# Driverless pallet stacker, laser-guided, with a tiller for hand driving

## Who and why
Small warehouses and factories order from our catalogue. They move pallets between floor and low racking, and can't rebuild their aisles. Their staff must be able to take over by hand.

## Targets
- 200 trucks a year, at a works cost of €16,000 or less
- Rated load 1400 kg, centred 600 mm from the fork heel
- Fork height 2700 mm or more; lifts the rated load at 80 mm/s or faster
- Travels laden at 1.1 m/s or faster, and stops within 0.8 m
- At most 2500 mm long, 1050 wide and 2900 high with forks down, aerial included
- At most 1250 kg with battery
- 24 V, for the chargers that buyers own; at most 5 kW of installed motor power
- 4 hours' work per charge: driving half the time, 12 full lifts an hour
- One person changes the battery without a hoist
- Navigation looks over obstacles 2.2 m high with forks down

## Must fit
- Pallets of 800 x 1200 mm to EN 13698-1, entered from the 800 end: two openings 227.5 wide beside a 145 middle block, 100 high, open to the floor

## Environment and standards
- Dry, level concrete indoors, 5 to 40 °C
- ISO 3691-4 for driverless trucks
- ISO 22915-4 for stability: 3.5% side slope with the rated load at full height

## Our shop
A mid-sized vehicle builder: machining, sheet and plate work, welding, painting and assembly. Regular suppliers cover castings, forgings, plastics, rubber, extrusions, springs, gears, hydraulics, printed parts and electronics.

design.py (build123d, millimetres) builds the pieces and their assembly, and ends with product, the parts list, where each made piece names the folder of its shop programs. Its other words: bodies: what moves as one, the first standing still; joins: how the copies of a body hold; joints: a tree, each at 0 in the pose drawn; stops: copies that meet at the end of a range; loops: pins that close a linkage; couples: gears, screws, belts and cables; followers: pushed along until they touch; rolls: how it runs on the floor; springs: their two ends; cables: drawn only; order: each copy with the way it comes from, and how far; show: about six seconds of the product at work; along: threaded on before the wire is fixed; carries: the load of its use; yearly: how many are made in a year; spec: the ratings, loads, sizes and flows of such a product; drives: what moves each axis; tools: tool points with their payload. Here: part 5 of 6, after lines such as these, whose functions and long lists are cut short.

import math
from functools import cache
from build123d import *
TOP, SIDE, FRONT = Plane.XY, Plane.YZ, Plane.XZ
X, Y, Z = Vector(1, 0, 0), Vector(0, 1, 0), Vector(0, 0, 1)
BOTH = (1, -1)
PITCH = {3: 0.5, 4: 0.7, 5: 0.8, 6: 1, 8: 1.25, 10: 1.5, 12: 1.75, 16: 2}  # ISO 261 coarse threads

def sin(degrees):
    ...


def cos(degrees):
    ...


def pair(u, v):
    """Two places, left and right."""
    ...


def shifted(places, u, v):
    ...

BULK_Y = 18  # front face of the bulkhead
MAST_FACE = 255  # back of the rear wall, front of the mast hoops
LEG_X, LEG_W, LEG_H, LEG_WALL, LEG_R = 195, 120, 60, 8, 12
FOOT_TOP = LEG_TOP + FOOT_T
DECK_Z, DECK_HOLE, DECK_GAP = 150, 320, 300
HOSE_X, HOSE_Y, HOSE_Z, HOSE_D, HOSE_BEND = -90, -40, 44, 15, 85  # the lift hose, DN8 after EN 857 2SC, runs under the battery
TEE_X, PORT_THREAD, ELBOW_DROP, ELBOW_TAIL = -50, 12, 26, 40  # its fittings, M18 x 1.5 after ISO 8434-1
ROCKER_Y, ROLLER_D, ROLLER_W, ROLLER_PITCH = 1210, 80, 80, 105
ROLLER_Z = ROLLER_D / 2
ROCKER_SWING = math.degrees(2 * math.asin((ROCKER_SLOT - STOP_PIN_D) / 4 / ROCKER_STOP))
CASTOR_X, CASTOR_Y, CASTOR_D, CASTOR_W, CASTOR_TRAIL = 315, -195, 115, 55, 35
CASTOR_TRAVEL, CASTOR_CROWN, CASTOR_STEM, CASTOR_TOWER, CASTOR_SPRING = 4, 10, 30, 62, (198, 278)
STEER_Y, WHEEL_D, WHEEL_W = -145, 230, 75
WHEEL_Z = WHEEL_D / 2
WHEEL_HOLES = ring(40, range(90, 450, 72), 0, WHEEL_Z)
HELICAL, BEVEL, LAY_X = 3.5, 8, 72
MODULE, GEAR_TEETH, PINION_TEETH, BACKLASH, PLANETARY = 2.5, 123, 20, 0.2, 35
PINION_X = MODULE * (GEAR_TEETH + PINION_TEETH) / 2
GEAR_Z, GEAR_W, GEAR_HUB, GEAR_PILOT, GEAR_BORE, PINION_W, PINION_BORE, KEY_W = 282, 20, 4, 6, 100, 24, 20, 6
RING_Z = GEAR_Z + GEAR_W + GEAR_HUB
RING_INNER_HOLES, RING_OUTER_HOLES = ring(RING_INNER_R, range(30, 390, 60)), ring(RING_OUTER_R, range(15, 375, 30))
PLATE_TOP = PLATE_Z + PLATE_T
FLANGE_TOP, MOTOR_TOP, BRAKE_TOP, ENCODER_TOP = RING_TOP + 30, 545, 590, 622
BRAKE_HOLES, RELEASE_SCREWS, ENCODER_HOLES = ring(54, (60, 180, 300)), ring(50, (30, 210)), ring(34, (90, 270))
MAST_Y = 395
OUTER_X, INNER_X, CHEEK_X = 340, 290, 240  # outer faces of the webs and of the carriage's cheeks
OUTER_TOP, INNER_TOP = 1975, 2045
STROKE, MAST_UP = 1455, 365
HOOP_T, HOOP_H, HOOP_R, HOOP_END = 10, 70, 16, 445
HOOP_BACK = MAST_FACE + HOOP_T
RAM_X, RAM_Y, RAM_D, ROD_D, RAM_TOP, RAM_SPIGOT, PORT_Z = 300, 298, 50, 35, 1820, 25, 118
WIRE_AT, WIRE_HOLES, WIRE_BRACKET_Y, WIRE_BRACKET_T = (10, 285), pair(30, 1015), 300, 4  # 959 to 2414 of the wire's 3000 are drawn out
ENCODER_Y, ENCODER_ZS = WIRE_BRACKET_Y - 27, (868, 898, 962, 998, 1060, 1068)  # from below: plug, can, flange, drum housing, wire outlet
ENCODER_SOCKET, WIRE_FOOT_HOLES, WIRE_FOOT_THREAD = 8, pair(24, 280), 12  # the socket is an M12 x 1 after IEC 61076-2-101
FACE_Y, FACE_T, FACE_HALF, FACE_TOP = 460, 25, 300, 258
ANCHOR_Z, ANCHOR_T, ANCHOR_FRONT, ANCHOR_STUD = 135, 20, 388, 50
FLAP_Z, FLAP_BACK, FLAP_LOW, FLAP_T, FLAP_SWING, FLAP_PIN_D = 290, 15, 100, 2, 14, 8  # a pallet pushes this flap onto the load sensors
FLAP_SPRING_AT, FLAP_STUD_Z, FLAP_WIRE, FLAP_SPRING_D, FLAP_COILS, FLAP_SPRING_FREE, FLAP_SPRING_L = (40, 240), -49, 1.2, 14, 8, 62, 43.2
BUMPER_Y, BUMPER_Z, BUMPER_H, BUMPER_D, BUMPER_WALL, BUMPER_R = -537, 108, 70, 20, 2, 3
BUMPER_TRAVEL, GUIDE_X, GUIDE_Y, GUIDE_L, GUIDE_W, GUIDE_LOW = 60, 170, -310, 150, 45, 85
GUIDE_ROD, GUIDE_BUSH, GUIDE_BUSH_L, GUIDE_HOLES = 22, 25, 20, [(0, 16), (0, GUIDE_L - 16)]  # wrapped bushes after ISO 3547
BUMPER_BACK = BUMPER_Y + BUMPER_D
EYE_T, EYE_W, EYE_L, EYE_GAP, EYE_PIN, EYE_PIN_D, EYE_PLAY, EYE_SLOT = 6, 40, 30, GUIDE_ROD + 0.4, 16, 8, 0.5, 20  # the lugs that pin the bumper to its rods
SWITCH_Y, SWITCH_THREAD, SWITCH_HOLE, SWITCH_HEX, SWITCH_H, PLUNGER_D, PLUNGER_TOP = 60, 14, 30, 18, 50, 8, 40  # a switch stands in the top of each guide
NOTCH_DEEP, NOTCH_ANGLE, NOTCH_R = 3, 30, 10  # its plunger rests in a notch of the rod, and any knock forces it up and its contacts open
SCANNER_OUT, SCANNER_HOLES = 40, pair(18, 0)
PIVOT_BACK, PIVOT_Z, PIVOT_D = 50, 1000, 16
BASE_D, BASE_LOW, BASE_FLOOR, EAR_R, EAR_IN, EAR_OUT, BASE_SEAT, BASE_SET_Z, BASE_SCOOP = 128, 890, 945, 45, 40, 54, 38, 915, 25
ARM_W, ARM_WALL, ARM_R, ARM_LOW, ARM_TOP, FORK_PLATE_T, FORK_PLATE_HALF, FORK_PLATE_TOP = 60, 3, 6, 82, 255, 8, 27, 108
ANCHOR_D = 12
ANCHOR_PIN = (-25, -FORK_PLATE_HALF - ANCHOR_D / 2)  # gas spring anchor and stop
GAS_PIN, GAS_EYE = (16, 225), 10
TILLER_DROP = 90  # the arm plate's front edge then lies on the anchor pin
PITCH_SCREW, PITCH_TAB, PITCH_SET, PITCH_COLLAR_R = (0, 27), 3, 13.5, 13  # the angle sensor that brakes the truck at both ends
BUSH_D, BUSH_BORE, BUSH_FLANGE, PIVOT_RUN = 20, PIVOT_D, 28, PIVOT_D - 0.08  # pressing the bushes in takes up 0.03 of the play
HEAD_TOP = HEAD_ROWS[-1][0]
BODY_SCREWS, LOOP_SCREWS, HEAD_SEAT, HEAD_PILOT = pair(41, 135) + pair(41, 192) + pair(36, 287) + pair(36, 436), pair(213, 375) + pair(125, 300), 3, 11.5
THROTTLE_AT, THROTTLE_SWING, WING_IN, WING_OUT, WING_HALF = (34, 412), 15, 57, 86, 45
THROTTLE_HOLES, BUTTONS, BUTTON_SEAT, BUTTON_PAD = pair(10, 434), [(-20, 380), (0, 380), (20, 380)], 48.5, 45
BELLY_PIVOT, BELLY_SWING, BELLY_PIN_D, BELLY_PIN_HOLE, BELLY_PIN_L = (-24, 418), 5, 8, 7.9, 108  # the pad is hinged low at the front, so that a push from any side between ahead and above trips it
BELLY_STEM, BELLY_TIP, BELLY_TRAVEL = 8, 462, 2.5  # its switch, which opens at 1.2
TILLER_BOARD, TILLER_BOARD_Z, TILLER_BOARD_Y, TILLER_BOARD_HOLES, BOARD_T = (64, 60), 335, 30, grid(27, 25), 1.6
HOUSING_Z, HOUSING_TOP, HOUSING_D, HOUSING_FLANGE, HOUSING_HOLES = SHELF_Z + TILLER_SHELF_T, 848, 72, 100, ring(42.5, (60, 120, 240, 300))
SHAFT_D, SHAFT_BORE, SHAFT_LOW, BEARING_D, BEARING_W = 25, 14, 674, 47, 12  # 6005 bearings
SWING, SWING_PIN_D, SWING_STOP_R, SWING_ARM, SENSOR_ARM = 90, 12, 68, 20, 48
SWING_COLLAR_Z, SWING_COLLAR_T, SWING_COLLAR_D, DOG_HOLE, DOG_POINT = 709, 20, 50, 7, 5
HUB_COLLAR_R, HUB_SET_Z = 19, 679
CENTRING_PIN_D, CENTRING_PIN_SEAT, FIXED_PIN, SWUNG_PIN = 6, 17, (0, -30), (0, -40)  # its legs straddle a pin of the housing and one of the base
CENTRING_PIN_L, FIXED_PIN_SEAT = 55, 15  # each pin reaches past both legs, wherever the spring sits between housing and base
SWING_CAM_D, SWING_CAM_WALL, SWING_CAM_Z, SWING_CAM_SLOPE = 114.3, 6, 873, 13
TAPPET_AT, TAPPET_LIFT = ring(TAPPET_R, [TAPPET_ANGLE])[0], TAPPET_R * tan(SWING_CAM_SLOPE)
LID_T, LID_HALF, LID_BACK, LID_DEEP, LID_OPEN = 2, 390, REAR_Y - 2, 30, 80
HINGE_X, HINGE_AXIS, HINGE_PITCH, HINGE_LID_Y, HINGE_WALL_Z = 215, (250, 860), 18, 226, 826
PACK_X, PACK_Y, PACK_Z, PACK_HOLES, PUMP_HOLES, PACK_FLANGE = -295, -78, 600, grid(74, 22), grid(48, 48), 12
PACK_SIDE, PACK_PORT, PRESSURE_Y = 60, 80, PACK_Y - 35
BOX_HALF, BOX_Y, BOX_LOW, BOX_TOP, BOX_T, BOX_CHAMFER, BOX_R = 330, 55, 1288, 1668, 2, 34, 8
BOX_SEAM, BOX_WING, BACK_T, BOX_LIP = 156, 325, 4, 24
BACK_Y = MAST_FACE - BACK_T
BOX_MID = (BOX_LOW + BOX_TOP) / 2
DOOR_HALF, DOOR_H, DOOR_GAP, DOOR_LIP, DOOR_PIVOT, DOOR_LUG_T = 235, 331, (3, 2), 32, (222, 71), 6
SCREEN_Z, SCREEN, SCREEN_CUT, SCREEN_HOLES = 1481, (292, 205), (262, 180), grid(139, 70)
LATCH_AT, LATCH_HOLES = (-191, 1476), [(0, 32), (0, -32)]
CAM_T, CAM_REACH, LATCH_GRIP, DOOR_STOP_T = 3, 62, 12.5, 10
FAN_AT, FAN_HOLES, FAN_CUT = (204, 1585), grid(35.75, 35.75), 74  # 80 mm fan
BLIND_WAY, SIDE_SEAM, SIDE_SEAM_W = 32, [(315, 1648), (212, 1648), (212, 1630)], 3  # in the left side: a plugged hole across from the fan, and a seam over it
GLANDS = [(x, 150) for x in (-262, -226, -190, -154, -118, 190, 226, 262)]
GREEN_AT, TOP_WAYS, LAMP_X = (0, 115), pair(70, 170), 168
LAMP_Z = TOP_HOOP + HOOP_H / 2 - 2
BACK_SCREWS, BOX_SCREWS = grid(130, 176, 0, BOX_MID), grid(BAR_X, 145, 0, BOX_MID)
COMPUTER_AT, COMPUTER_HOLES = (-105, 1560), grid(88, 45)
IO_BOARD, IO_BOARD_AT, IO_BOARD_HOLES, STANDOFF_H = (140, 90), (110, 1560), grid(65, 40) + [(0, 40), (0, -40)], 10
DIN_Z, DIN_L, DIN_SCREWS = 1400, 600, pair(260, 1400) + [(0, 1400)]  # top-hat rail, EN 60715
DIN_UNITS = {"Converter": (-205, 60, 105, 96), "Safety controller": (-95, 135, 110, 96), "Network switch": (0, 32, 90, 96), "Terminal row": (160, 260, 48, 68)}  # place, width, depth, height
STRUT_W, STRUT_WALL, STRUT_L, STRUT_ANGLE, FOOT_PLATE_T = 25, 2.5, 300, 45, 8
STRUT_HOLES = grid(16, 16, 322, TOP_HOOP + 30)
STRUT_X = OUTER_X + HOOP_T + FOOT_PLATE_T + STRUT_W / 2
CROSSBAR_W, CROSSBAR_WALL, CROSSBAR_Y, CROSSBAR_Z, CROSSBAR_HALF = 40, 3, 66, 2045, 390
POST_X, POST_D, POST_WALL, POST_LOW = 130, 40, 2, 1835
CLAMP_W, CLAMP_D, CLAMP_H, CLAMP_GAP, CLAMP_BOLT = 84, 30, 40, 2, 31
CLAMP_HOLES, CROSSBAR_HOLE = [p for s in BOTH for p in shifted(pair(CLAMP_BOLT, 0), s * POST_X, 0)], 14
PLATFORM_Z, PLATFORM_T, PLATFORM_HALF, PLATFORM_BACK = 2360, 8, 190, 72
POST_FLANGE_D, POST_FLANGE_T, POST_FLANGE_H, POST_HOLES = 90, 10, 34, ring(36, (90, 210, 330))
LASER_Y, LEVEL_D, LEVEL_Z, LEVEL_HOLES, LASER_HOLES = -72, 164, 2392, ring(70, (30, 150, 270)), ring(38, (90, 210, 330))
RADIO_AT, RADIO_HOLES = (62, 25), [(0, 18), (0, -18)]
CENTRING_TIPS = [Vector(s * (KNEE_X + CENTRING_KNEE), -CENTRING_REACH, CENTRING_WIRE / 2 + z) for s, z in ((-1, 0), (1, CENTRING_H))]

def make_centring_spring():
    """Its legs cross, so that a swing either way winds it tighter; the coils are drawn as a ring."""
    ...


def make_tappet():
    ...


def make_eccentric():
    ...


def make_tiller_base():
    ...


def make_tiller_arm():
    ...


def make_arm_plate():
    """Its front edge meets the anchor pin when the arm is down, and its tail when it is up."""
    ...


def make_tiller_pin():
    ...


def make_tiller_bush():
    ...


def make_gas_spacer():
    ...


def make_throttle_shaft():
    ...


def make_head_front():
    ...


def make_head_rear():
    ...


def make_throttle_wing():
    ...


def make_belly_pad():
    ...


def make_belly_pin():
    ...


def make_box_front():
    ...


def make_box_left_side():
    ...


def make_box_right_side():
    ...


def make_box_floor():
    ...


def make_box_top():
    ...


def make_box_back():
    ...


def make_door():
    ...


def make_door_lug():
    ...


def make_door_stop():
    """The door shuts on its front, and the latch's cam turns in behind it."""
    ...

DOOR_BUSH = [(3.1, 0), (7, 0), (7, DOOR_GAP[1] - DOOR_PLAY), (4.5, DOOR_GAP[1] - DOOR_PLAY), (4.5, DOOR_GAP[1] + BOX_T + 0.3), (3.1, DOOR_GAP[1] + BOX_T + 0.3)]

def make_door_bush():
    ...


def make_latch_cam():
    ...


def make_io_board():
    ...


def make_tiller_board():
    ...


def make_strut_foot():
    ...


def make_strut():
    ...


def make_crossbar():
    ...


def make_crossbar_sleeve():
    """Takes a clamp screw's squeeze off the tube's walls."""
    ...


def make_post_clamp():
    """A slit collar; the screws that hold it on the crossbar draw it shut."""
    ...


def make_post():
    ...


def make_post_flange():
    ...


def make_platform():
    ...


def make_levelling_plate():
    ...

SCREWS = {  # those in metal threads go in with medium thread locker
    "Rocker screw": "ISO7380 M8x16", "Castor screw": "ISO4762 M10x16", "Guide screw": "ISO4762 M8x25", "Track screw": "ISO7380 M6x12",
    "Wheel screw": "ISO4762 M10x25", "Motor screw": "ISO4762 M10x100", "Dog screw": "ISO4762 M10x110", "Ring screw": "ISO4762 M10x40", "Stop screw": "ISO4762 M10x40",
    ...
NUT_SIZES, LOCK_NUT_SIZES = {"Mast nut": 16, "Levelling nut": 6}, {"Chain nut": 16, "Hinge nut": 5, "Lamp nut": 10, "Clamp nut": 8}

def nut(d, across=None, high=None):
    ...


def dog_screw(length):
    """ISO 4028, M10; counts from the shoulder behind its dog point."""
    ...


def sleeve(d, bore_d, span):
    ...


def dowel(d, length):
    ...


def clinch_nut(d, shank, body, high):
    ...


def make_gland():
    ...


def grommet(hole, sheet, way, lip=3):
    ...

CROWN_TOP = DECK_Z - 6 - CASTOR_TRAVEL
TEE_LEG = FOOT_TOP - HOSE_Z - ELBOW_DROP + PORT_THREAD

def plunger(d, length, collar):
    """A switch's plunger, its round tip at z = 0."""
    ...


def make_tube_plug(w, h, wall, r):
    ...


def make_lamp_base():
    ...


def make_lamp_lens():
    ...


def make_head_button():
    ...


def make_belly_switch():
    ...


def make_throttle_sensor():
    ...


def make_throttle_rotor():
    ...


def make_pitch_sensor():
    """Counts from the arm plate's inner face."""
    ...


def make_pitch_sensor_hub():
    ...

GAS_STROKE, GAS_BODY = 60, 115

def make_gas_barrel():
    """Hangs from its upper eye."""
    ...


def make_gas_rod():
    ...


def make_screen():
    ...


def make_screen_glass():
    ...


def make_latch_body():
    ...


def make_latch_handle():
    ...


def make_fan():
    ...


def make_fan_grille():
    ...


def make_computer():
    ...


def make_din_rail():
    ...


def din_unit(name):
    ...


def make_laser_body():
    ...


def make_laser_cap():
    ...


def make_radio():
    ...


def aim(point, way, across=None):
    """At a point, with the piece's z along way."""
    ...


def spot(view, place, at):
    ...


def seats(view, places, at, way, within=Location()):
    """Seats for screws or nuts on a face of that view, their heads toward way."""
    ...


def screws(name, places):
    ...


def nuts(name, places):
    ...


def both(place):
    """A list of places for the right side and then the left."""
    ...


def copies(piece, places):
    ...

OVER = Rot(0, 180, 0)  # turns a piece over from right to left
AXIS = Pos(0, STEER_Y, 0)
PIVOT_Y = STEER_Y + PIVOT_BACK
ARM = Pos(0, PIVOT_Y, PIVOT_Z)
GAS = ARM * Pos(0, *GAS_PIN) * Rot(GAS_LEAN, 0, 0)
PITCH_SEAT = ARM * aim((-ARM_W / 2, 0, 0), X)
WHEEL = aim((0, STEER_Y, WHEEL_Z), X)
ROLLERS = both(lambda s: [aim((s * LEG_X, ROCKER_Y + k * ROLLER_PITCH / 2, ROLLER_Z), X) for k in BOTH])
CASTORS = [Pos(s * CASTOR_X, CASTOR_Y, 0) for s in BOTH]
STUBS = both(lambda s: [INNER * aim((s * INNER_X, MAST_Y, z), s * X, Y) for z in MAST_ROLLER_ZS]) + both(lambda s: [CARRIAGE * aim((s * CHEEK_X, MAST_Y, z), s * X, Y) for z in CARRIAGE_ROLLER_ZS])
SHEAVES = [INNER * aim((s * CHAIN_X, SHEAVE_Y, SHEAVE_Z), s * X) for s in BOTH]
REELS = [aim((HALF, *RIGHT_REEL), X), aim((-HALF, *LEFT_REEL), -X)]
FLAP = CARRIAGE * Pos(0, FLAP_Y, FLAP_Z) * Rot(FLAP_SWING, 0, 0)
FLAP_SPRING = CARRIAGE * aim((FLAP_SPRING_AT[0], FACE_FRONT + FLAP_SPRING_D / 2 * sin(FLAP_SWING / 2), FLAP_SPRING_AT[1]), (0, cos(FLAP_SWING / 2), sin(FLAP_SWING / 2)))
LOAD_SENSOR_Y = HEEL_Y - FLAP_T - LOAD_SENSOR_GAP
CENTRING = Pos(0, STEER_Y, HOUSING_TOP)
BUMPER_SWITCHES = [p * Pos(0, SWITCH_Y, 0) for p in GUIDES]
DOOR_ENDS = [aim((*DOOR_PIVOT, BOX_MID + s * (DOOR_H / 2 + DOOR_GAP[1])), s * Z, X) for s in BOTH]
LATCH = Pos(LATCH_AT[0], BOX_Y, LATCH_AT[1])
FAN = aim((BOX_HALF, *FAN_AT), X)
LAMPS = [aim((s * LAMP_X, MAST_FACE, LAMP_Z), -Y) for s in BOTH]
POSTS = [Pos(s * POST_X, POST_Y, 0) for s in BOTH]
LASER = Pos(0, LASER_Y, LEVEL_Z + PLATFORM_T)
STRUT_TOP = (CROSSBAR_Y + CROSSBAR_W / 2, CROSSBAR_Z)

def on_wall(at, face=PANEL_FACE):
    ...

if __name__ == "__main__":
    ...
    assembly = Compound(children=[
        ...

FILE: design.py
        *screws("Sensor screw", seats(TOP, [(0, SENSOR_ARM)], SWING_COLLAR_Z - 4, -Z, AXIS)),  # Sensor screw
        CENTRING * make_centring_spring(),  # Centring spring-1
        CENTRING * Pos(*FIXED_PIN, 1 - FIXED_PIN_SEAT) * dowel(CENTRING_PIN_D, CENTRING_PIN_L),  # Housing pin-1
        CENTRING * Pos(*SWUNG_PIN, 0.5) * dowel(CENTRING_PIN_D, CENTRING_PIN_L),  # Base pin-1
        Pos(0, STEER_Y, BASE_LOW) * make_tiller_base(),  # Tiller base-1
        AXIS * Pos(*TAPPET_AT, SWING_CAM_Z - TAPPET_LIFT) * make_tappet(),  # Tappet-1
        *copies(dog_screw(50), [aim((s * (SHAFT_D / 2 - 0.02), STEER_Y, BASE_SET_Z), s * X) for s in BOTH]),  # Base set screw
        ARM * aim((0, 0, 0), -X) * make_tiller_pin(),  # Tiller pin-1
        ARM * aim((-50, *ANCHOR_PIN), X) * dowel(ANCHOR_D, 100),  # Anchor pin-1
        ARM * make_tiller_arm(),  # Tiller arm-1
        *copies(make_arm_plate(), [ARM * Pos(s * (ARM_W + FORK_PLATE_T) / 2, 0, 0) for s in BOTH]),  # Arm plate
        ARM * Pos(ARM_W / 2, 0, 0) * make_eccentric(),  # Eccentric-1
        *copies(make_tiller_bush(), [ARM * aim((s * (ARM_W / 2 + FORK_PLATE_T), 0, 0), s * X) for s in BOTH]),  # Tiller bush
        PITCH_SEAT * make_pitch_sensor(),  # Pitch sensor-1
        PITCH_SEAT * make_pitch_sensor_hub(),  # Pitch sensor hub-1
        *screws("Pitch screw", seats(TOP, [PITCH_SCREW], PITCH_TAB, Z, PITCH_SEAT)),  # Pitch screw
        *screws("Pitch set screw", seats(SIDE, [(0, PITCH_SET)], PIVOT_RUN / 2 + 5, X, PITCH_SEAT)),  # Pitch set screw
        GAS * make_gas_barrel(),  # Gas spring barrel-1
        GAS * make_gas_rod(),  # Gas spring rod-1
        ARM * aim((-40, *GAS_PIN), X) * dowel(ANCHOR_D, 80),  # Gas spring pin-1
        *copies(make_gas_spacer(), [ARM * aim((0, *GAS_PIN), s * X) for s in BOTH]),  # Gas spacer
        ARM * Rot(0, 0, 180) * make_head_front(),  # Head front-1
        ARM * make_head_rear(),  # Head rear-1
        *screws("Head screw", seats(FRONT, BODY_SCREWS + LOOP_SCREWS, -HEAD_SEAT, -Y, ARM)),  # Head screw
        ARM * make_belly_switch(),  # Belly switch-1
        ARM * aim((0, 0, BELLY_TIP), -Z) * plunger(BELLY_STEM, 24, 12),  # Belly plunger-1
        ARM * make_belly_pad(),  # Belly pad-1
        ARM * aim((0, *BELLY_PIVOT), X) * make_belly_pin(),  # Belly pin-1
        ARM * make_throttle_sensor(),  # Throttle sensor-1
        ARM * make_throttle_rotor(),  # Throttle rotor-1
        ARM * aim((0, *THROTTLE_AT), X) * make_throttle_shaft(),  # Throttle shaft-1
        *copies(make_throttle_wing(), [ARM * Pos(0, *THROTTLE_AT), ARM * Pos(0, *THROTTLE_AT) * OVER]),  # Throttle wing
        *copies(make_head_button(), seats(FRONT, BUTTONS, BUTTON_SEAT, Y, ARM)),  # Head button
        *copies(nut(12, 14, 2), seats(FRONT, BUTTONS, BUTTON_PAD, -Y, ARM)),  # Button nut
        ARM * aim((0, TILLER_BOARD_Y, TILLER_BOARD_Z), -Y) * make_tiller_board(),  # Tiller board-1
        *screws("Tiller board screw", seats(FRONT, shifted(TILLER_BOARD_HOLES, 0, TILLER_BOARD_Z), TILLER_BOARD_Y - BOARD_T, -Y, ARM) + seats(FRONT, THROTTLE_HOLES, THROTTLE_AT[0] - 11, -Y, ARM)),  # Tiller board screw

        Location() * make_box_front(),  # Box front-1
        Pos(BOX_T / 2 - BOX_HALF, 0, 0) * make_box_left_side(),  # Box left side-1
        aim((-BOX_HALF, *FAN_AT), X) * grommet(BLIND_WAY, BOX_T, 0),  # Blind grommet-1
        Pos(BOX_HALF - BOX_T / 2, 0, 0) * make_box_right_side(),  # Box right side-1
        Pos(0, 0, BOX_LOW) * make_box_floor(),  # Box floor-1
        Pos(0, 0, BOX_TOP) * OVER * make_box_top(),  # Box top-1
        Pos(0, BACK_Y, 0) * make_box_back(),  # Box back-1
        *copies(clinch_nut(5, 6.4, 8.7, 2), seats(FRONT, BACK_SCREWS, BACK_Y - BOX_T, -Y)),  # Back nut
        *screws("Back screw", seats(FRONT, BACK_SCREWS, MAST_FACE, Y)),  # Back screw
        *copies(clinch_nut(6, 8.7, 11, 4), seats(FRONT, BOX_SCREWS, BACK_Y, -Y)),  # Box nut
        *screws("Box screw", seats(FRONT, BOX_SCREWS, HOOP_BACK, Y)),  # Box screw
        Location() * make_door(),  # Door-1
        *copies(make_door_lug(), [Pos(*DOOR_PIVOT, BOX_MID + DOOR_H / 2 + DOOR_GAP[1]), Pos(*DOOR_PIVOT, BOX_MID - DOOR_H / 2 - DOOR_GAP[1] - DOOR_LUG_T)]),  # Door lug
        Pos(0, BOX_Y + BOX_T, LATCH_AT[1]) * make_door_stop(),  # Door stop-1
        *copies(make_door_bush(), [p * OVER for p in DOOR_ENDS]),  # Door bush
        *screws("Door screw", [p * OVER * Pos(0, 0, DOOR_BUSH[-1][1]) for p in DOOR_ENDS]),  # Door screw
        Pos(0, BOX_Y, SCREEN_Z) * make_screen(),  # Screen-1
        Pos(0, BOX_Y, SCREEN_Z) * make_screen_glass(),  # Screen glass-1
        *screws("Screen screw", seats(FRONT, shifted(SCREEN_HOLES, 0, SCREEN_Z) + shifted(LATCH_HOLES, *LATCH_AT), BOX_Y + BOX_T, Y)),  # Screen screw
        LATCH * make_latch_body(),  # Latch body-1
        LATCH * make_latch_handle(),  # Latch handle-1
        LATCH * Pos(0, LATCH_GRIP, 0) * make_latch_cam(),  # Latch cam-1
        *screws("Cam screw", [LATCH * aim((0, LATCH_GRIP + CAM_T, 0), Y)]),  # Cam screw
        FAN * Pos(0, 0, -BOX_T) * make_fan(),  # Fan-1
        FAN * make_fan_grille(),  # Fan grille-1
        *screws("Fan screw", seats(TOP, FAN_HOLES, 4, Z, FAN)),  # Fan screw
        *copies(make_gland(), seats(TOP, GLANDS, BOX_LOW, -Z)),  # Gland
        *copies(nut(16, 22, 5), seats(TOP, GLANDS, BOX_LOW + BOX_T, Z)),  # Gland nut
        *copies(grommet(20, BOX_T, 16), seats(TOP, TOP_WAYS, BOX_TOP - BOX_T, Z)),  # Box grommet
        on_wall(COMPUTER_AT, BACK_Y) * make_computer(),  # Computer-1
        Pos(0, BACK_Y, DIN_Z) * make_din_rail(),  # Top-hat rail-1
        *screws("Computer screw", seats(FRONT, shifted(COMPUTER_HOLES, *COMPUTER_AT), BACK_Y - 3, -Y)),  # Computer screw
        *screws("Top-hat screw", seats(FRONT, DIN_SCREWS, BACK_Y - 1, -Y)),  # Top-hat screw
        Pos(DIN_UNITS["Converter"][0], BACK_Y, DIN_Z) * din_unit("Converter"),  # Converter-1
        Pos(DIN_UNITS["Safety controller"][0], BACK_Y, DIN_Z) * din_unit("Safety controller"),  # Safety controller-1

        Pos(DIN_UNITS["Network switch"][0], BACK_Y, DIN_Z) * din_unit("Network switch"),  # Network switch-1
        Pos(DIN_UNITS["Terminal row"][0], BACK_Y, DIN_Z) * din_unit("Terminal row"),  # Terminal row-1
        *copies(sleeve(4.2, 3, (0, STANDOFF_H + BACK_T)), seats(FRONT, shifted(IO_BOARD_HOLES, *IO_BOARD_AT), MAST_FACE, -Y)),  # Standoff
        aim((IO_BOARD_AT[0], BACK_Y - STANDOFF_H, IO_BOARD_AT[1]), -Y) * make_io_board(),  # IO board-1
        *screws("Board screw", seats(FRONT, shifted(IO_BOARD_HOLES, *IO_BOARD_AT), BACK_Y - STANDOFF_H - BOARD_T, -Y)),  # Board screw
        *copies(make_lamp_base(), LAMPS),  # Lamp base
        *copies(make_lamp_lens(), LAMPS),  # Lamp lens
        *nuts("Lamp nut", seats(FRONT, pair(LAMP_X, LAMP_Z), HOOP_BACK, Y)),  # Lamp nut

        *copies(make_strut_foot(), [Pos(s * (OUTER_X + HOOP_T + FOOT_PLATE_T / 2), 0, 0) for s in BOTH]),  # Strut foot
        *screws("Strut screw", both(lambda s: seats(SIDE, STRUT_HOLES, s * (OUTER_X + HOOP_T + FOOT_PLATE_T), s * X))),  # Strut screw
        *copies(make_strut(), [aim((s * STRUT_X, *STRUT_TOP), X, (0, cos(STRUT_ANGLE), -sin(STRUT_ANGLE))) for s in BOTH]),  # Strut
        Pos(0, CROSSBAR_Y, CROSSBAR_Z) * make_crossbar(),  # Crossbar-1
        *copies(make_crossbar_sleeve(), seats(FRONT, shifted(CLAMP_HOLES, 0, CROSSBAR_Z), CROSSBAR_Y, Y)),  # Crossbar sleeve
        *copies(make_tube_plug(CROSSBAR_W, CROSSBAR_W, CROSSBAR_WALL, 4), [aim((s * CROSSBAR_HALF, CROSSBAR_Y, CROSSBAR_Z), s * X) for s in BOTH]),  # Crossbar plug
        *copies(make_post_clamp(), [POSTS[0] * Pos(0, 0, CROSSBAR_Z), POSTS[1] * Pos(0, 0, CROSSBAR_Z) * OVER]),  # Post clamp
        *screws("Clamp screw", [p for at in POSTS for p in seats(FRONT, pair(CLAMP_BOLT, CROSSBAR_Z), -CLAMP_D, -Y, at)]),  # Clamp screw
        *nuts("Clamp nut", [p for at in POSTS for p in seats(FRONT, pair(CLAMP_BOLT, CROSSBAR_Z), CLAMP_D + CROSSBAR_W, Y, at)]),  # Clamp nut
        *copies(make_post(), [p * Pos(0, 0, POST_LOW) for p in POSTS]),  # Post
        *copies(make_post_flange(), [p * Pos(0, 0, PLATFORM_Z) for p in POSTS]),  # Post flange
        Pos(0, 0, PLATFORM_Z) * make_platform(),  # Platform-1
        *screws("Platform screw", [p for at in POSTS for p in seats(TOP, POST_HOLES, PLATFORM_Z + PLATFORM_T, Z, at)]),  # Platform screw
        Pos(0, LASER_Y, LEVEL_Z) * make_levelling_plate(),  # Levelling plate-1
        *screws("Levelling screw", seats(TOP, LEVEL_HOLES, 0, Z, LASER)),  # Levelling screw
        *nuts("Levelling nut", seats(TOP, LEVEL_HOLES, -PLATFORM_T, -Z, LASER) + seats(TOP, shifted(LEVEL_HOLES, 0, LASER_Y), PLATFORM_Z, -Z)),  # Levelling nut
        LASER * make_laser_body(),  # Laser body-1
        LASER * make_laser_cap(),  # Laser cap-1
        *screws("Laser screw", seats(TOP, LASER_HOLES, -PLATFORM_T, -Z, LASER)),  # Laser screw
        Pos(*RADIO_AT, PLATFORM_Z + PLATFORM_T) * make_radio(),  # Radio-1
        *screws("Radio screw", seats(TOP, shifted(RADIO_HOLES, *RADIO_AT), PLATFORM_Z, -Z)),  # Radio screw
    ])


# ---- The product

BLACK, RED, ZINC, STAINLESS = "#17171a paint", "#e03a14 paint", "zinc steel", "stainless steel"
S235, S355, DC01, C45, SS304, AL6061 = "mild steel S235", "structural steel S355", "steel DC01", "steel C45", "stainless steel 304", "aluminium 6061-T6"
MADE = [
    (S355, BLACK, "Right side plate, Left side plate, Bulkhead, Rear wall, Battery floor, Foot plate, Deck, Drive web, Leg, Leg cap, Bracket back, Tiller shelf, Shelf gusset, Outer channel, Mast shelf, Box bar, Inner channel, Roller stub, Mast tie, "
                  "Crosshead, Sheave lug, Carriage cheek, Carriage face, Backrest, Anchor bar, Fork top, Fork rib, Arm plate, Drive plate, "
                  "Foot hoop, Bay hoop, Box hoop, Top hoop, Anchor shelf, Crosshead apron, Cable arm, Battery hatch, Hatch lip, Hatch bar, Battery stop, Bumper stop, Scanner shelf, Tip guard, Eccentric"),
    (S235, BLACK, "Skirt, Wire bracket, Tiller arm, Strut foot, Strut, Crossbar, Crossbar sleeve, Swing cam, Fork conduit"),
    (DC01, BLACK, "Pallet flap"),
    (S355, ZINC, "Rocker plate, Swing collar, Steering dog, Pin keeper"),
    (S235, ZINC, "Zero bracket, Cover lug, Box back, Latch cam"),
    (C45, ZINC, "Roller axle, Rocker pin, Sheave pin, Stop sleeve, Tiller shaft, Swing spacer, Tiller pin"),
    ("hardened shaft steel", "oiled steel", "Bumper rod"),
    ("spring steel", "steel", "Centring spring"),
    ("alloy steel 42CrMo4", "blackened steel", "Steering gear, Steering pinion"),
    (DC01, RED, "Battery lid, Box front, Box left side, Box right side, Box floor, Box top, Door"),
    (S235, RED, "Door lug, Door stop"),
    (S355, RED, "Cover strip"),
    (SS304, STAINLESS, "Bumper front, Bumper facet, Bumper return, Bumper lug, Slotted lug, Bumper spring, Flap spring, Throttle shaft, Belly pin, Door bush"),
    (SS304, "chrome", "Post, Post flange"),
    (AL6061, "aluminium", "Bumper guide, Power panel, Tiller housing, Sensor post, Platform, Levelling plate"),
    (AL6061, BLACK, "Post clamp"),
    ("aluminium 6063-T6", "#5a5c62 paint", "Side rail"),
    ("aluminium A356", BLACK, "Tiller base"),
    ("phosphor bronze", "bronze", "Tiller bush, Tappet"),
    ("acetal (POM)", "black plastic", "Gas spacer"),
    ("ABS", RED, "Cover, Collar"),
    ("ABS", "#b4142d plastic", "Belly pad"),
    ("PA6-GF30", "black plastic", "Head front, Head rear"),
    ("PA12", "black plastic", "Throttle wing, Scanner shoe"),
    ("FR4", "green plastic", "IO board, Tiller board"),
]


def thread(d, start, end, male=False, pitch=None):
    return {"male": male, "d": d, "pitch": pitch or PITCH[d], "from": list(start), "to": list(end)}


def tapped_holes(d, view, places, span):
    return [thread(d, spot(view, p, span[0]), spot(view, p, span[1])) for p in places]


def unit(name, finish, grams, threads=(), material="steel"):
    return {"bought": name, "finish": finish, "grams": grams, "material": material, **({"threads": list(threads)} if threads else {})}


def plastic(name, finish, grams, threads=()):
    return unit(name, finish, grams, threads, "plastic")


ROLLER, CASTOR = "polyurethane load roller 80 x 80 on two 6204 bearings, 600 kg", "sprung balance castor 115 x 55 with foot guard, polyurethane, 300 kg, travel 4 to a rigid stop, spring 110 N/mm preloaded to 1000 N"
RING, GEARBOX = "crossed roller slewing ring RU228, sealed", "helical-bevel wheel gearbox 28:1, taper rollers and lip seals, 1120 kg"
DRIVE_WHEEL, TRACTION = "drive wheel 230 x 75, polyurethane on iron", "AC traction motor 24 V 1.5 kW, 5 N m at 3000 rpm"
BRAKE, ENCODER = "spring-applied brake 24 V 16 N m with two release screws", "incremental hollow-shaft safety encoder 1024 lines, two independent channels"
GEARMOTOR, RAM = "planetary gearbox 35:1 with servo motor 24 V 400 W and absolute encoder", "single-acting hydraulic cylinder, ram 35, stroke 1455, 250 bar"
MAST_ROLLER, SHEAVE = "combined mast roller bearing 89.6, bore 30, adjustable side roller", "chain roller bearing 30 x 124 for leaf chain BL534"
WIRE, REEL = "draw-wire encoder 3 m, CANopen Safety", "spring cable reel 3.5 m with slip ring, 6 cores"
POWER_PACK, HINGE = "hydraulic power pack 24 V 3 kW, 7 l/min, relief 200 bar, check valve, proportional lowering valve, tank 6 l", "friction hinge 60 mm with stop, 2 N m"
GAS_SPRING, BELLY, THROTTLE = "gas spring 18/8, stroke 60, 300 N", "belly switch with return spring, 2 positive-opening contacts and 1 signal contact", "spring-centred Hall throttle sensor"
SWING_SENSOR, TOUCH_SCREEN, LATCH_LOCK = "hollow-shaft absolute angle sensor, bore 25", "touch screen 10.4 inch 24 V 8 W", "quarter-turn cabinet latch with detent"
TILLER_BEARING, PITCH_SENSOR = "sealed ball bearing 6005-2RS", "hollow-shaft Hall angle sensor 5 V, bore 16"
BUMPER_SWITCH = "plunger safety switch M14x1.5, 24 V, sealed, 2 positive-opening contacts after IEC 60947-5-1, open at 1.5 of its 4 travel"
LAMP, NAV_LASER = "LED warning beacon 24 V 3 W, red", "navigation laser scanner 360 deg, 24 V 12 W"
M22 = [thread(22, (0, 0, 0), (0, 0, -18), True, 1)]
BOUGHT = {
    "Load roller": plastic(ROLLER, "#2c2826 rubber", 900), "Roller bearings": unit(ROLLER, "steel", 320),
    "Castor plate": unit(CASTOR, ZINC, 1950), "Castor stem": unit(CASTOR, "steel", 570), "Castor spring": unit(CASTOR, "steel", 450), "Castor fork": unit(CASTOR, ZINC, 1230), "Castor wheel": plastic(CASTOR, "#6e675f rubber", 1500),
    "Rocker washer": unit("large washer ISO 7093 for M8", ZINC, 6), "Ram washer": {"bought": "ISO7089 M16"}, "Guide bush": unit("PTFE-lined plain bush ISO 3547, 22 x 25 x 20", "steel", 16),
    "Bumper pin": {"bought": "ISO2338 8x35"}, "Flap pin": {"bought": "ISO2338 8x30"}, "Housing pin": unit("hardened dowel pin ISO 8734 6x55", "steel", 12), "Base pin": unit("hardened dowel pin ISO 8734 6x55", "steel", 12), "Flap stud": {"bought": "STUD M6x10"},
    "Rocker stop pin": {"bought": "ISO2338 8x20"}, "Swing stop pin": {"bought": "ISO2338 12x24"}, "Anchor pin": {"bought": "ISO2338 12x100"}, "Gas spring pin": {"bought": "ISO2338 12x80"},
    "Slewing ring outer": unit(RING, "steel", 6900), "Slewing ring inner": unit(RING, "steel", 4500),
    "Gearbox case": unit(GEARBOX, "dark grey paint", 14000, tapped_holes(10, TOP, RING_INNER_HOLES, (GEAR_Z, 265)), "cast iron"), "Gearbox input": unit(GEARBOX, "steel", 300),
    "Gearbox layshaft": unit(GEARBOX, "steel", 1700), "Gearbox output": unit(GEARBOX, "steel", 3900, tapped_holes(10, TOP, shifted(WHEEL_HOLES, 0, -WHEEL_Z), (20, 38))),
    "Wheel hub": unit(DRIVE_WHEEL, "dark grey paint", 5200, material="cast iron"), "Drive tyre": plastic(DRIVE_WHEEL, "#2c2826 rubber", 1200),
    "Traction stator": unit(TRACTION, "aluminium", 13500, tapped_holes(6, TOP, BRAKE_HOLES, (MOTOR_TOP, MOTOR_TOP - 16))), "Traction rotor": unit(TRACTION, "steel", 5800),
    "Brake body": unit(BRAKE, ZINC, 3000, tapped_holes(3, TOP, ENCODER_HOLES, (BRAKE_TOP, BRAKE_TOP - 9))), "Brake disc": unit(BRAKE, "dark grey paint", 250),
    "Encoder body": plastic(ENCODER, "black plastic", 110), "Encoder disc": unit(ENCODER, "steel", 40),
    "Reducer case": unit(GEARMOTOR, "blackened steel", 1700), "Reducer output": unit(GEARMOTOR, "steel", 1200, [thread(8, (0, 0, GEAR_Z - 1.5), (0, 0, GEAR_Z + 17.5))]),
    "Steering stator": unit(GEARMOTOR, "black paint", 1200), "Steering rotor": unit(GEARMOTOR, "steel", 450),
    "Zero switch": unit("inductive switch M12 24 V, flush, range 4", "nickel", 30, [thread(12, (0, 0, 0), (0, 0, -18), True, 1)], "brass"), "Zero switch nut": unit("lock nut M12x1", "nickel", 5, [thread(12, (0, 0, 0), (0, 0, 4), pitch=1)], "brass"),
    "Ram barrel": unit(RAM, BLACK, 10500, [thread(18, (-20, 0, PORT_Z), (-4, 0, PORT_Z), pitch=1.5), thread(8, (0, 0, FOOT_TOP - 12), (0, 0, FOOT_TOP + 6))]), "Ram rod": unit(RAM, "chrome", 14400, [thread(16, (0, 0, INNER_TOP), (0, 0, INNER_TOP - 35))]),
    "Burst valve": unit("hose-burst valve M18x1.5, 250 bar", ZINC, 90, [thread(18, (0, 0, 0), (0, 0, -12), True, 1.5)]),
    "Hose tee": unit("bulkhead tee M18x1.5, 250 bar", ZINC, 220, [thread(18, (0, 0, -8), (0, 0, -TEE_LEG), True, 1.5)]), "Tee nut": unit("bulkhead lock nut M18x1.5", ZINC, 12, [thread(18, (0, 0, 0), (0, 0, 6), pitch=1.5)]),
    "Hose elbow": unit("swivel elbow M18x1.5 for hose DN8, 250 bar", ZINC, 90, [thread(18, (0, 0, 0), (0, 0, -PORT_THREAD), pitch=1.5)]),
    "Pressure switch": unit("pressure switch 24 V, opens under 13 bar, bears 300 bar", ZINC, 90, [thread(14, (0, 0, 0), (0, 0, -PORT_THREAD), True, 1.5)]),
    "Limit switch": plastic("photoelectric limit switch 24 V, block type, background suppression at 50", "#e0b010 plastic", 90),
    "Wire encoder": unit(WIRE, "black paint", 450, tapped_holes(4, FRONT, WIRE_HOLES, (WIRE_BRACKET_Y, WIRE_BRACKET_Y - 10)), "aluminium"),
    "Encoder can": unit(WIRE, "aluminium", 400, [thread(12, (0, ENCODER_Y, ENCODER_ZS[1]), (0, ENCODER_Y, ENCODER_ZS[1] - ENCODER_SOCKET), True, 1)], "aluminium"),
    "Encoder plug": plastic("M12 cable plug, 5 poles, straight", "black plastic", 10, [thread(12, (0, 0, ENCODER_ZS[1]), (0, 0, ENCODER_ZS[1] - ENCODER_SOCKET - 1), False, 1)]),
    "Wire eye": unit("draw-wire end fitting M6", "steel", 12, [thread(6, (0, 0, 0), (0, 0, 12), True)]),
    "Reel arm": unit(REEL, BLACK, 700), "Reel drum": plastic(REEL, "black plastic", 1900),
    "Sheave": unit(SHEAVE, "steel", 2100), "Sheave race": unit(SHEAVE, "steel", 650), "Roller hub": unit(MAST_ROLLER, "steel", 350), "Roller ring": unit(MAST_ROLLER, "steel", 780),
    "Chain anchor": unit("leaf chain anchor M16 for BL534", "blackened steel", 240, [thread(16, (0, 0, 0), (0, 0, -ANCHOR_STUD), True)]),
    "Cable clip": plastic("strain-relief gland M16x1.5 with trumpet, insert for two cables of 4", "black plastic", 10, [thread(16, (0, 0, 0), (0, 0, -10), True, 1.5)]),
    "Clip nut": plastic("lock nut M16x1.5", "black plastic", 2, [thread(16, (0, 0, 0), (0, 0, 5), pitch=1.5)]),
    "Tip sensor": plastic("photoelectric sensor 24 V", "#2860b0 plastic", 25), "Load sensor": unit("inductive switch M18 24 V, non-flush, range 12", "copper", 80, [thread(18, (0, 0, -10), (0, 0, FACE_Y - LOAD_SENSOR_Y), True, 1)], "brass"),
    "Bumper plug": plastic("ribbed tube plug 70 x 20", "black plastic", 8), "Rail plug": plastic("ribbed tube plug 70 x 35", "black plastic", 12), "Crossbar plug": plastic("ribbed tube plug 40 x 40", "black plastic", 8),
    "Bumper switch": unit(BUMPER_SWITCH, "nickel", 90, [thread(SWITCH_THREAD, (0, 0, DECK_Z - BUMPER_Z), (0, 0, GUIDE_ROD / 2 + 5), True, 1.5)], "brass"), "Bumper plunger": unit(BUMPER_SWITCH, "steel", 12),
    "Scanner": plastic("protective laser scanner 270 deg, 16 field sets on 4 inputs, 2 safety outputs, 24 V 4 W", "#16305e plastic", 130, tapped_holes(3, TOP, SCANNER_HOLES, (0, 9))),
    "Battery": unit("lead-acid traction battery 24 V 225 Ah in steel tray", "dark grey paint", 195000), "Roller track": unit("battery roller track 40 x 24 x 740, 15 steel rollers, 300 kg", ZINC, 2400),
    "Battery socket": plastic("battery connector 350 A, truck half", "red plastic", 320), "Battery plug": plastic("battery connector 350 A, battery half", "red plastic", 320),
    "Hinge leaf": unit(HINGE, BLACK, 70), "Hinge flap": unit(HINGE, BLACK, 50),
    "Pump manifold": unit(POWER_PACK, "aluminium", 6500, tapped_holes(6, TOP, shifted(PUMP_HOLES, 0, PACK_Y - BULK_Y), (35, 20)) + [
        thread(18, (PACK_SIDE + 4, HOSE_Y - BULK_Y, 0), (PACK_PORT, HOSE_Y - BULK_Y, 0), True, 1.5), thread(14, (PACK_SIDE, PRESSURE_Y - BULK_Y, 0), (PACK_SIDE - PORT_THREAD - 2, PRESSURE_Y - BULK_Y, 0), pitch=1.5)], "aluminium"),
    "Oil tank": plastic(POWER_PACK, "white plastic", 4900), "Pump motor": unit(POWER_PACK, "black paint", 11000),  # the tank with its oil
    "Traction controller": plastic("combi controller 24 V, AC traction 200 A and DC pump chopper 250 A, CAN, with brake, horn and valve outputs", "#2a3038 plastic", 2200),
    "Steering drive": unit("servo drive 24 V 25 A, 60 A peak, CAN", "#2860b0 paint", 550, material="aluminium"), "Contactor": plastic("DC contactor 24 V 400 A with mirror contact", "black plastic", 560),
    "Fuse holder": plastic("fuse block with fuses 350 A, 200 A, 200 A, 40 A, 15 A and 5 A", "black plastic", 520), "Junction box": plastic("junction box 24 V, 24 keyed sockets M12, two of them L-coded for 16 A, and 3 harness sockets M23 of 19 poles", "light grey plastic", 750), "Horn": unit("horn 24 V 1.5 A", "black paint", 170),
    "Wall grommet": unit("grommet 44 x 10", "black rubber", 10, material="rubber"), "Box grommet": unit("grommet 20 x 2", "black rubber", 2, material="rubber"),
    "Rear grommet": unit("grommet 44 x 15", "black rubber", 13, material="rubber"), "Rail grommet": unit("grommet 20 x 3", "black rubber", 2, material="rubber"),
    "Skirt grommet": unit("grommet 12 x 6", "black rubber", 1, material="rubber"), "Blind grommet": unit("blind grommet 32 x 2", "#c8321a rubber", 6, material="rubber"),
    "Cover nut": {"bought": "CLINCH M6"}, "Box nut": {"bought": "CLINCH M6"}, "Back nut": {"bought": "CLINCH M5"}, "Standoff": {"bought": "STANDOFF M3x14"}, "Gland": {"bought": "GLAND M16", "finish": "light grey plastic"},
    "Gland nut": plastic("lock nut M16x1.5", "light grey plastic", 2, [thread(16, (0, 0, 0), (0, 0, 5), pitch=1.5)]), "Panel nut": plastic("panel nut M22x1", "black plastic", 2, [thread(22, (0, 0, 0), (0, 0, 5), pitch=1)]),
    "Stop button": plastic("emergency stop button 22 mm, 2 contacts, 24 V", "red plastic", 60, M22), "Key switch": plastic("key switch 22 mm 24 V 16 A", "black plastic", 50, M22),
    "Start button": plastic("push button 22 mm 24 V", "#1e6e3c plastic", 30, M22), "Green lamp": plastic("LED signal lamp 24 V 2 W, green", "#35f08a plastic", 90, M22),
    "Tiller bearing outer": unit(TILLER_BEARING, "steel", 55), "Tiller bearing inner": unit(TILLER_BEARING, "steel", 25),
    "Swing screw": unit("dog-point set screw ISO 4028 M10x16", "blackened steel", 7, [thread(10, (0, 0, 16 - DOG_POINT), (0, 0, 0), True)]),
    "Base set screw": unit("dog-point set screw ISO 4028 M10x50", "blackened steel", 25, [thread(10, (0, 0, 50 - DOG_POINT), (0, 0, 0), True)]),
    "Pitch sensor": plastic(PITCH_SENSOR, "black plastic", 25), "Pitch sensor hub": unit(PITCH_SENSOR, "steel", 28, tapped_holes(3, SIDE, [(0, PITCH_SET)], (PITCH_COLLAR_R, PIVOT_D / 2))),
    "Swing sensor": unit(SWING_SENSOR, "black paint", 120, material="aluminium"), "Swing sensor hub": unit(SWING_SENSOR, "steel", 110, tapped_holes(4, FRONT, [(0, HUB_SET_Z)], (-HUB_COLLAR_R, -SHAFT_D / 2))),
    "Gas spring barrel": unit(GAS_SPRING, "black paint", 130), "Gas spring rod": unit(GAS_SPRING, "chrome", 70),
    "Belly switch": plastic(BELLY, "black plastic", 20), "Belly plunger": plastic(BELLY, "black plastic", 8), "Throttle sensor": plastic(THROTTLE, "black plastic", 25), "Throttle rotor": plastic(THROTTLE, "black plastic", 5),
    "Head button": plastic("push button 12 mm 24 V", "dark grey plastic", 5, [thread(12, (0, 0, 0), (0, 0, -10), True, 0.75)]),
    "Button nut": unit("panel nut M12x0.75", "nickel", 1, [thread(12, (0, 0, 0), (0, 0, 2), pitch=0.75)], "brass"),
    "Screen": plastic(TOUCH_SCREEN, "black plastic", 1100, tapped_holes(4, FRONT, SCREEN_HOLES, (0, -7.5))), "Screen glass": unit(TOUCH_SCREEN, "#c4bfe6 plastic", 130, material="glass"),
    "Latch body": unit(LATCH_LOCK, "chrome", 120, tapped_holes(4, FRONT, LATCH_HOLES, (0, -7.5)), "zinc"), "Latch handle": unit(LATCH_LOCK, "chrome", 45, [thread(5, (0, LATCH_GRIP + CAM_T - 0.1, 0), (0, 3, 0))], "zinc"),
    "Fan": plastic("fan 80 mm 24 V 2 W", "black plastic", 85, tapped_holes(4, TOP, FAN_HOLES, (0, -25))), "Fan grille": plastic("fan grille 80 mm", "light grey plastic", 20),
    "Computer": unit("navigation computer 24 V 30 W, passively cooled", "aluminium", 1300, material="aluminium"), "Top-hat rail": unit("top-hat rail 35 x 7.5 x 600", ZINC, 205),
    "Converter": plastic("isolated DC converter 24 V to 24 V, 240 W", "light grey plastic", 500),
    "Safety controller": plastic("modular safety controller 24 V 10 W, PL d: 24 inputs, 2 encoder inputs, 2 contactor outputs with feedback, 4 field-select outputs, CANopen Safety", "#e0b010 plastic", 850),
    "Network switch": plastic("Ethernet switch 5 ports 24 V 3 W", "#2860b0 plastic", 220), "Terminal row": plastic("row of 50 double-deck terminal blocks, 100 ways", "grey plastic", 520),
    "Lamp base": plastic(LAMP, "black plastic", 180, [thread(10, (0, 0, 0), (0, 0, -24), True)]), "Lamp lens": plastic(LAMP, "#a80f22 plastic", 120),
    "Laser body": plastic(NAV_LASER, "black plastic", 900, tapped_holes(6, TOP, LASER_HOLES, (0, 12))), "Laser cap": plastic(NAV_LASER, "light grey plastic", 400),
    "Radio": unit("WLAN client with antenna 24 V 5 W", "dark grey paint", 420, tapped_holes(4, TOP, RADIO_HOLES, (0, 12)), "aluminium"),
}
PIECES = {name: {"folder": name.lower().replace(" ", "_"), "material": material, "finish": finish} for material, finish, names in MADE for name in names.split(", ")}
PIECES |= BOUGHT | {name: {"bought": size} for name, size in SCREWS.items()} | {name: {"bought": f"ISO4032 M{d}"} for name, d in NUT_SIZES.items()}
PIECES |= {name: {"bought": f"ISO7040 M{d}"} for name, d in LOCK_NUT_SIZES.items()}
PIECES["Strut screw"]["finish"] = ZINC


def each(name, count=1, first=1):
    """The names of a piece's copies."""
    return [f"{name}-{k}" for k in range(first, first + count)]


def one(names):
    return [f"{name}-1" for name in names.split(", ")]


def two(names):
    return [copy for name in names.split(", ") for copy in each(name, 2)]


SIDES = {1: "right", 2: "left"}
BODIES = {
    "frame": one("Bulkhead"),
    "steering": one("Slewing ring inner, Steering gear, Gearbox case, Traction stator, Steering dog, Brake body, Encoder body") + each("Motor screw", 4) + each("Brake screw", 3) + two("Dog screw, Encoder screw"),
    "drive wheel": one("Gearbox output, Wheel hub, Drive tyre") + each("Wheel screw", 5),
    "layshaft": one("Gearbox layshaft"),
    "traction rotor": one("Traction rotor, Gearbox input, Brake disc, Encoder disc"),
    "pinion": one("Reducer output, Steering pinion, Pin keeper, Pinion screw"),
    "steering rotor": one("Steering rotor"),
    "inner mast": one("Mast tie, Crosshead, Crosshead apron, Wire eye") + two("Inner channel, Ram rod, Ram washer, Ram screw, Sheave race, Sheave pin, Keeper screw") + each("Sheave lug", 4) + each("Pin keeper", 2, 2) + each("Roller stub", 4) + each("Roller hub", 4),
    "carriage": one("Carriage face, Backrest, Anchor bar") + two("Carriage cheek, Fork top, Tip sensor, Load sensor, Cable arm, Cable clip, Clip nut") + each("Fork rib", 4) + each("Tip sensor screw", 4) + each("Roller stub", 4, 5) + each("Roller hub", 4, 5)
                + each("Chain anchor", 2, 3) + each("Chain nut", 2, 3) + each("Tip guard", 4) + two("Fork conduit, Flap pin") + one("Flap screw, Flap spring"),
    "pallet flap": one("Pallet flap, Flap stud"),
    "bumper": one("Bumper front") + two("Bumper facet, Bumper return, Bumper plug, Bumper lug, Slotted lug, Bumper pin, Bumper rod") + each("Pin keeper", 2, 6) + each("Keeper screw", 2, 3),
    "tiller base": one("Tiller base, Tiller shaft, Swing collar, Swing spacer, Swing sensor hub, Hub set screw, Pitch sensor hub, Pitch set screw, Tiller pin, Anchor pin, Base pin") + two("Tiller bearing inner, Swing screw, Base set screw"),
    "tappet": one("Tappet"),
    "tiller": one("Tiller arm, Eccentric, Gas spring pin, Head front, Head rear, Belly switch, Belly pin, Throttle sensor, Pitch sensor, Pitch screw, Tiller board") + two("Arm plate, Tiller bush, Gas spacer") + each("Head screw", 12) + each("Head button", 3) + each("Button nut", 3) + each("Tiller board screw", 6),
    "gas barrel": one("Gas spring barrel"),
    "gas rod": one("Gas spring rod"),
    "belly pad": one("Belly pad"),
    "belly plunger": one("Belly plunger"),
    "throttle": one("Throttle rotor, Throttle shaft") + two("Throttle wing"),
    "lid": one("Battery lid") + two("Hinge flap") + each("Hinge screw", 4) + each("Hinge nut", 4),
    "door": one("Door, Screen, Screen glass, Latch body, Start button") + ["Key switch-2"] + each("Panel nut", 2, 3) + each("Screen screw", 6),
    "latch": one("Latch handle, Latch cam, Cam screw"),
    **{f"{side} rocker": each("Rocker plate", 2, 2 * k - 1) + each("Roller axle", 2, 2 * k - 1) + each("Roller bearings", 2, 2 * k - 1) for k, side in SIDES.items()},
    **{f"load roller {k}": [f"Load roller-{k}"] for k in range(1, 5)},
    **{f"mast roller {k}": [f"Roller ring-{k}"] for k in range(1, 9)},
    **{f"{side} {body}": [f"{piece}-{k}"] for k, side in SIDES.items() for body, piece in (("castor stem", "Castor stem"), ("castor", "Castor fork"), ("castor wheel", "Castor wheel"), ("sheave", "Sheave"), ("reel", "Reel drum"), ("bumper plunger", "Bumper plunger"))},
}


def joint(name, kind, on, moves, at, axis, span=None, **more):
    return {"name": name, "type": kind, "on": on, "moves": moves, "at": list(at), "axis": list(axis), **({"range": list(span)} if span else {}), **more}


def idler(body, on, at, axis):
    return joint(body, "hinge", on, body, at, axis)


LIFT = (-MAST_UP, STROKE - MAST_UP)
ANCHOR_AT = (0, PIVOT_Y + ANCHOR_PIN[0], PIVOT_Z + ANCHOR_PIN[1])
JOINTS = [
    joint("steer", "hinge", "frame", "steering", (0, STEER_Y, RING_Z), Z, (-90, 90)),
    joint("traction", "hinge", "steering", "drive wheel", WHEEL.position, X),
    joint("lift", "slide", "frame", "inner mast", (0, MAST_Y, FOOT_TOP + MAST_UP), Z, LIFT),
    joint("forks", "slide", "inner mast", "carriage", (0, MAST_Y, FOOT_TOP + 2 * MAST_UP), Z, LIFT),
    joint("pallet flap", "hinge", "carriage", "pallet flap", FLAP.position, -X, (0, FLAP_SWING)),
    joint("tiller swing", "hinge", "frame", "tiller base", (0, STEER_Y, HOUSING_TOP), Z, (-SWING, SWING), after={"tiller pitch": 60}),  # tappet and eccentric keep this order
    joint("tappet", "slide", "tiller base", "tappet", (AXIS * Pos(*TAPPET_AT, BASE_LOW)).position, Z, (0, TAPPET_LIFT)),
    joint("tiller pitch", "hinge", "tiller base", "tiller", ARM.position, X, (0, TILLER_DROP), holds_by="hand"),  # the gas spring stands it up again
    joint("gas eye", "hinge", "tiller", "gas barrel", GAS.position, X),
    joint("gas stroke", "slide", "gas barrel", "gas rod", GAS.position, (GAS.position - Vector(ANCHOR_AT)).normalized(), (-6, GAS_STROKE)),
    joint("belly button", "hinge", "tiller", "belly pad", (ARM * Pos(0, *BELLY_PIVOT)).position, -X, (0, BELLY_SWING), holds_by="hand"),  # this and the throttle spring back inside their bought units
    joint("belly plunger", "slide", "tiller", "belly plunger", (ARM * Pos(0, 0, HEAD_TOP)).position, -Z, (0, BELLY_TRAVEL)),
    joint("throttle", "hinge", "tiller", "throttle", (ARM * Pos(0, *THROTTLE_AT)).position, X, (-THROTTLE_SWING, THROTTLE_SWING), holds_by="hand"),
    joint("bumper", "slide", "frame", "bumper", (0, GUIDE_Y, BUMPER_Z), Y, (0, BUMPER_TRAVEL)),
    *[joint(f"{side} bumper plunger", "slide", "frame", f"{side} bumper plunger", at.position + PLUNGER_TOP * Z, Z, (0, NOTCH_DEEP + 1)) for side, at in zip(SIDES.values(), BUMPER_SWITCHES)],
    joint("lid", "hinge", "frame", "lid", (0, *HINGE_AXIS), -X, (0, LID_OPEN), holds_by=one("Hinge leaf, Hinge flap")),
    joint("door", "hinge", "frame", "door", (*DOOR_PIVOT, BOX_MID), Z, (0, 90), holds_by="hand", after={"latch": 90, "tiller pitch": 80}),
    joint("latch", "hinge", "door", "latch", LATCH.position, -Y, (0, 90), holds_by=one("Latch body, Latch handle")),
    idler("layshaft", "steering", (LAY_X, STEER_Y, GEAR_Z), Z),
    idler("traction rotor", "steering", (0, STEER_Y, MOTOR_TOP), Z),
    idler("pinion", "frame", (PINION_X, STEER_Y, PLATE_TOP), Z),
    idler("steering rotor", "frame", (PINION_X, STEER_Y, MOTOR_TOP), Z),
    *[joint(f"{side} rocker", "hinge", "frame", f"{side} rocker", (s * LEG_X, ROCKER_Y, ROLLER_Z), X, (-ROCKER_SWING, ROCKER_SWING), holds_by="load") for s, side in zip(BOTH, SIDES.values())],
    *[idler(f"load roller {k + 1}", f"{SIDES[k // 2 + 1]} rocker", at.position, X) for k, at in enumerate(ROLLERS)],
    *[joint(f"{side} castor travel", "slide", "frame", f"{side} castor stem", at.position + DECK_Z * Z, Z, (0, CASTOR_TRAVEL)) for side, at in zip(SIDES.values(), CASTORS)],
    *[idler(f"{side} castor", f"{side} castor stem", at.position + CROWN_TOP * Z, Z) for side, at in zip(SIDES.values(), CASTORS)],
    *[idler(f"{side} castor wheel", f"{side} castor", at.position + Vector(0, CASTOR_TRAIL, CASTOR_D / 2), X) for side, at in zip(SIDES.values(), CASTORS)],
    *[idler(f"mast roller {k + 1}", "inner mast" if k < 4 else "carriage", at.position, X) for k, at in enumerate(STUBS)],
    *[idler(f"{side} sheave", "inner mast", at.position, X) for side, at in zip(SIDES.values(), SHEAVES)],
    *[idler(f"{side} reel", "frame", at.position, X) for side, at in zip(SIDES.values(), REELS)],
]
STOPS = [{"joint": name, "at": at, "between": one(names)} for name, at, names in [
    ("lift", LIFT[0], "Inner channel, Foot plate"), ("lift", LIFT[1], "Ram rod, Ram barrel"),
    ("tiller swing", SWING, "Swing collar, Swing stop pin"), ("door", 0, "Door, Door stop"),
    ("tiller pitch", 0, "Arm plate, Anchor pin"), ("tiller pitch", TILLER_DROP, "Arm plate, Anchor pin"),
    ("belly button", 0, "Belly pad, Head front"), ("belly button", BELLY_SWING, "Belly pad, Head rear"), ("lid", 0, "Battery lid, Bulkhead"),
    ("pallet flap", 0, "Pallet flap, Carriage face"), ("pallet flap", FLAP_SWING, "Pallet flap, Carriage face")]]
STOPS += [{"joint": "bumper", "at": at, "between": ["Pin keeper-6", copy]} for at, copy in ((0, "Bumper guide-1"), (BUMPER_TRAVEL, "Bumper stop-1"))]
STOPS += [{"joint": f"{side} castor travel", "at": at, "between": [f"{piece}-{k}", f"Castor plate-{k}"]} for k, side in SIDES.items() for at, piece in ((0, "Castor stem"), (CASTOR_TRAVEL, "Castor fork"))]

SPRINGS = [
    *[{"copy": f"Bumper spring-{k}", "from": ["frame", [s * GUIDE_X, GUIDE_Y, BUMPER_Z]], "to": ["bumper", [s * GUIDE_X, BUMPER_BACK + EYE_L, BUMPER_Z]]} for k, s in zip(SIDES, BOTH)],
    *[{"copy": f"Castor spring-{k}", "from": ["frame", [s * CASTOR_X, CASTOR_Y, CASTOR_SPRING[1]]], "to": [f"{SIDES[k]} castor stem", [s * CASTOR_X, CASTOR_Y, CASTOR_SPRING[0]]]} for k, s in zip(SIDES, BOTH)],
    {"copy": "Flap spring-1", "from": ["carriage", list(FLAP_SPRING.position)], "to": ["pallet flap", list((FLAP_SPRING * Pos(0, 0, FLAP_SPRING_L)).position)]},
    {"copy": "Centring spring-1", "from": ["frame", list(CENTRING.position + CENTRING_TIPS[0])], "to": ["tiller base", list(CENTRING.position + CENTRING_TIPS[1])], "window": True},
]
COUPLES = [
    {"follows": "pinion", "drive": "steer", "ratio": -GEAR_TEETH / PINION_TEETH, "between": one("Steering pinion, Steering gear")},
    {"follows": "steering rotor", "drive": "pinion", "ratio": PLANETARY, "between": one("Steering rotor, Reducer output"), "unit": True},
    {"follows": "layshaft", "drive": "traction", "ratio": BEVEL, "between": one("Gearbox layshaft, Gearbox output"), "unit": True},
    {"follows": "traction rotor", "drive": "layshaft", "ratio": -HELICAL, "between": one("Gearbox input, Gearbox layshaft"), "unit": True},
    {"follows": "forks", "drive": "lift", "ratio": 1, "cable": True},  # two leaf chains BL534 double the rams' stroke; they are drawn as round cables
]


def joined(how, firsts, seconds):
    """Pairs two lists of copies; the shorter one is spread over the longer."""
    count = max(len(firsts), len(seconds))
    return [[firsts[k * len(firsts) // count], seconds[k * len(seconds) // count], how] for k in range(count)]


def welded(firsts, *others):
    return [join for seconds in others for join in joined("weld", firsts, seconds)]


JOINS = [
    # MAG fillet welds on the steel frames, TIG on bumper, posts and box
    *welded(two("Leg"), two("Leg cap"), one("Battery floor"), one("Bulkhead"), one("Rear wall"), one("Foot plate")),
    *welded(one("Bulkhead"), one("Battery floor"), one("Deck"), two("Drive web")), *welded(one("Bracket back"), one("Tiller shelf"), two("Shelf gusset")),
    *welded(one("Right side plate, Left side plate"), one("Bulkhead"), one("Rear wall"), one("Foot plate")), *welded(one("Skirt"), one("Right side plate"), two("Scanner shelf")),
    *welded(one("Hatch bar"), one("Battery floor"), one("Bulkhead"), one("Left side plate"), one("Foot plate")), *welded(two("Battery stop"), one("Right side plate, Battery hatch")), *welded(one("Hatch lip"), one("Battery hatch")),
    *welded(one("Rear wall"), one("Battery floor"), one("Foot plate")), *welded(one("Deck"), two("Drive web"), two("Bumper stop"), one("Skirt")), *welded(one("Tiller shelf"), two("Shelf gusset"), one("Swing cam")),
    *welded(two("Outer channel"), *[[hoop] for hoop in one("Foot hoop, Bay hoop, Box hoop, Top hoop")]),
    *welded(two("Mast shelf") + one("Anchor shelf"), one("Foot hoop, Bay hoop, Top hoop"), ["Outer channel-1"], ["Outer channel-2"]), *welded(two("Box bar"), one("Box hoop"), one("Top hoop")),
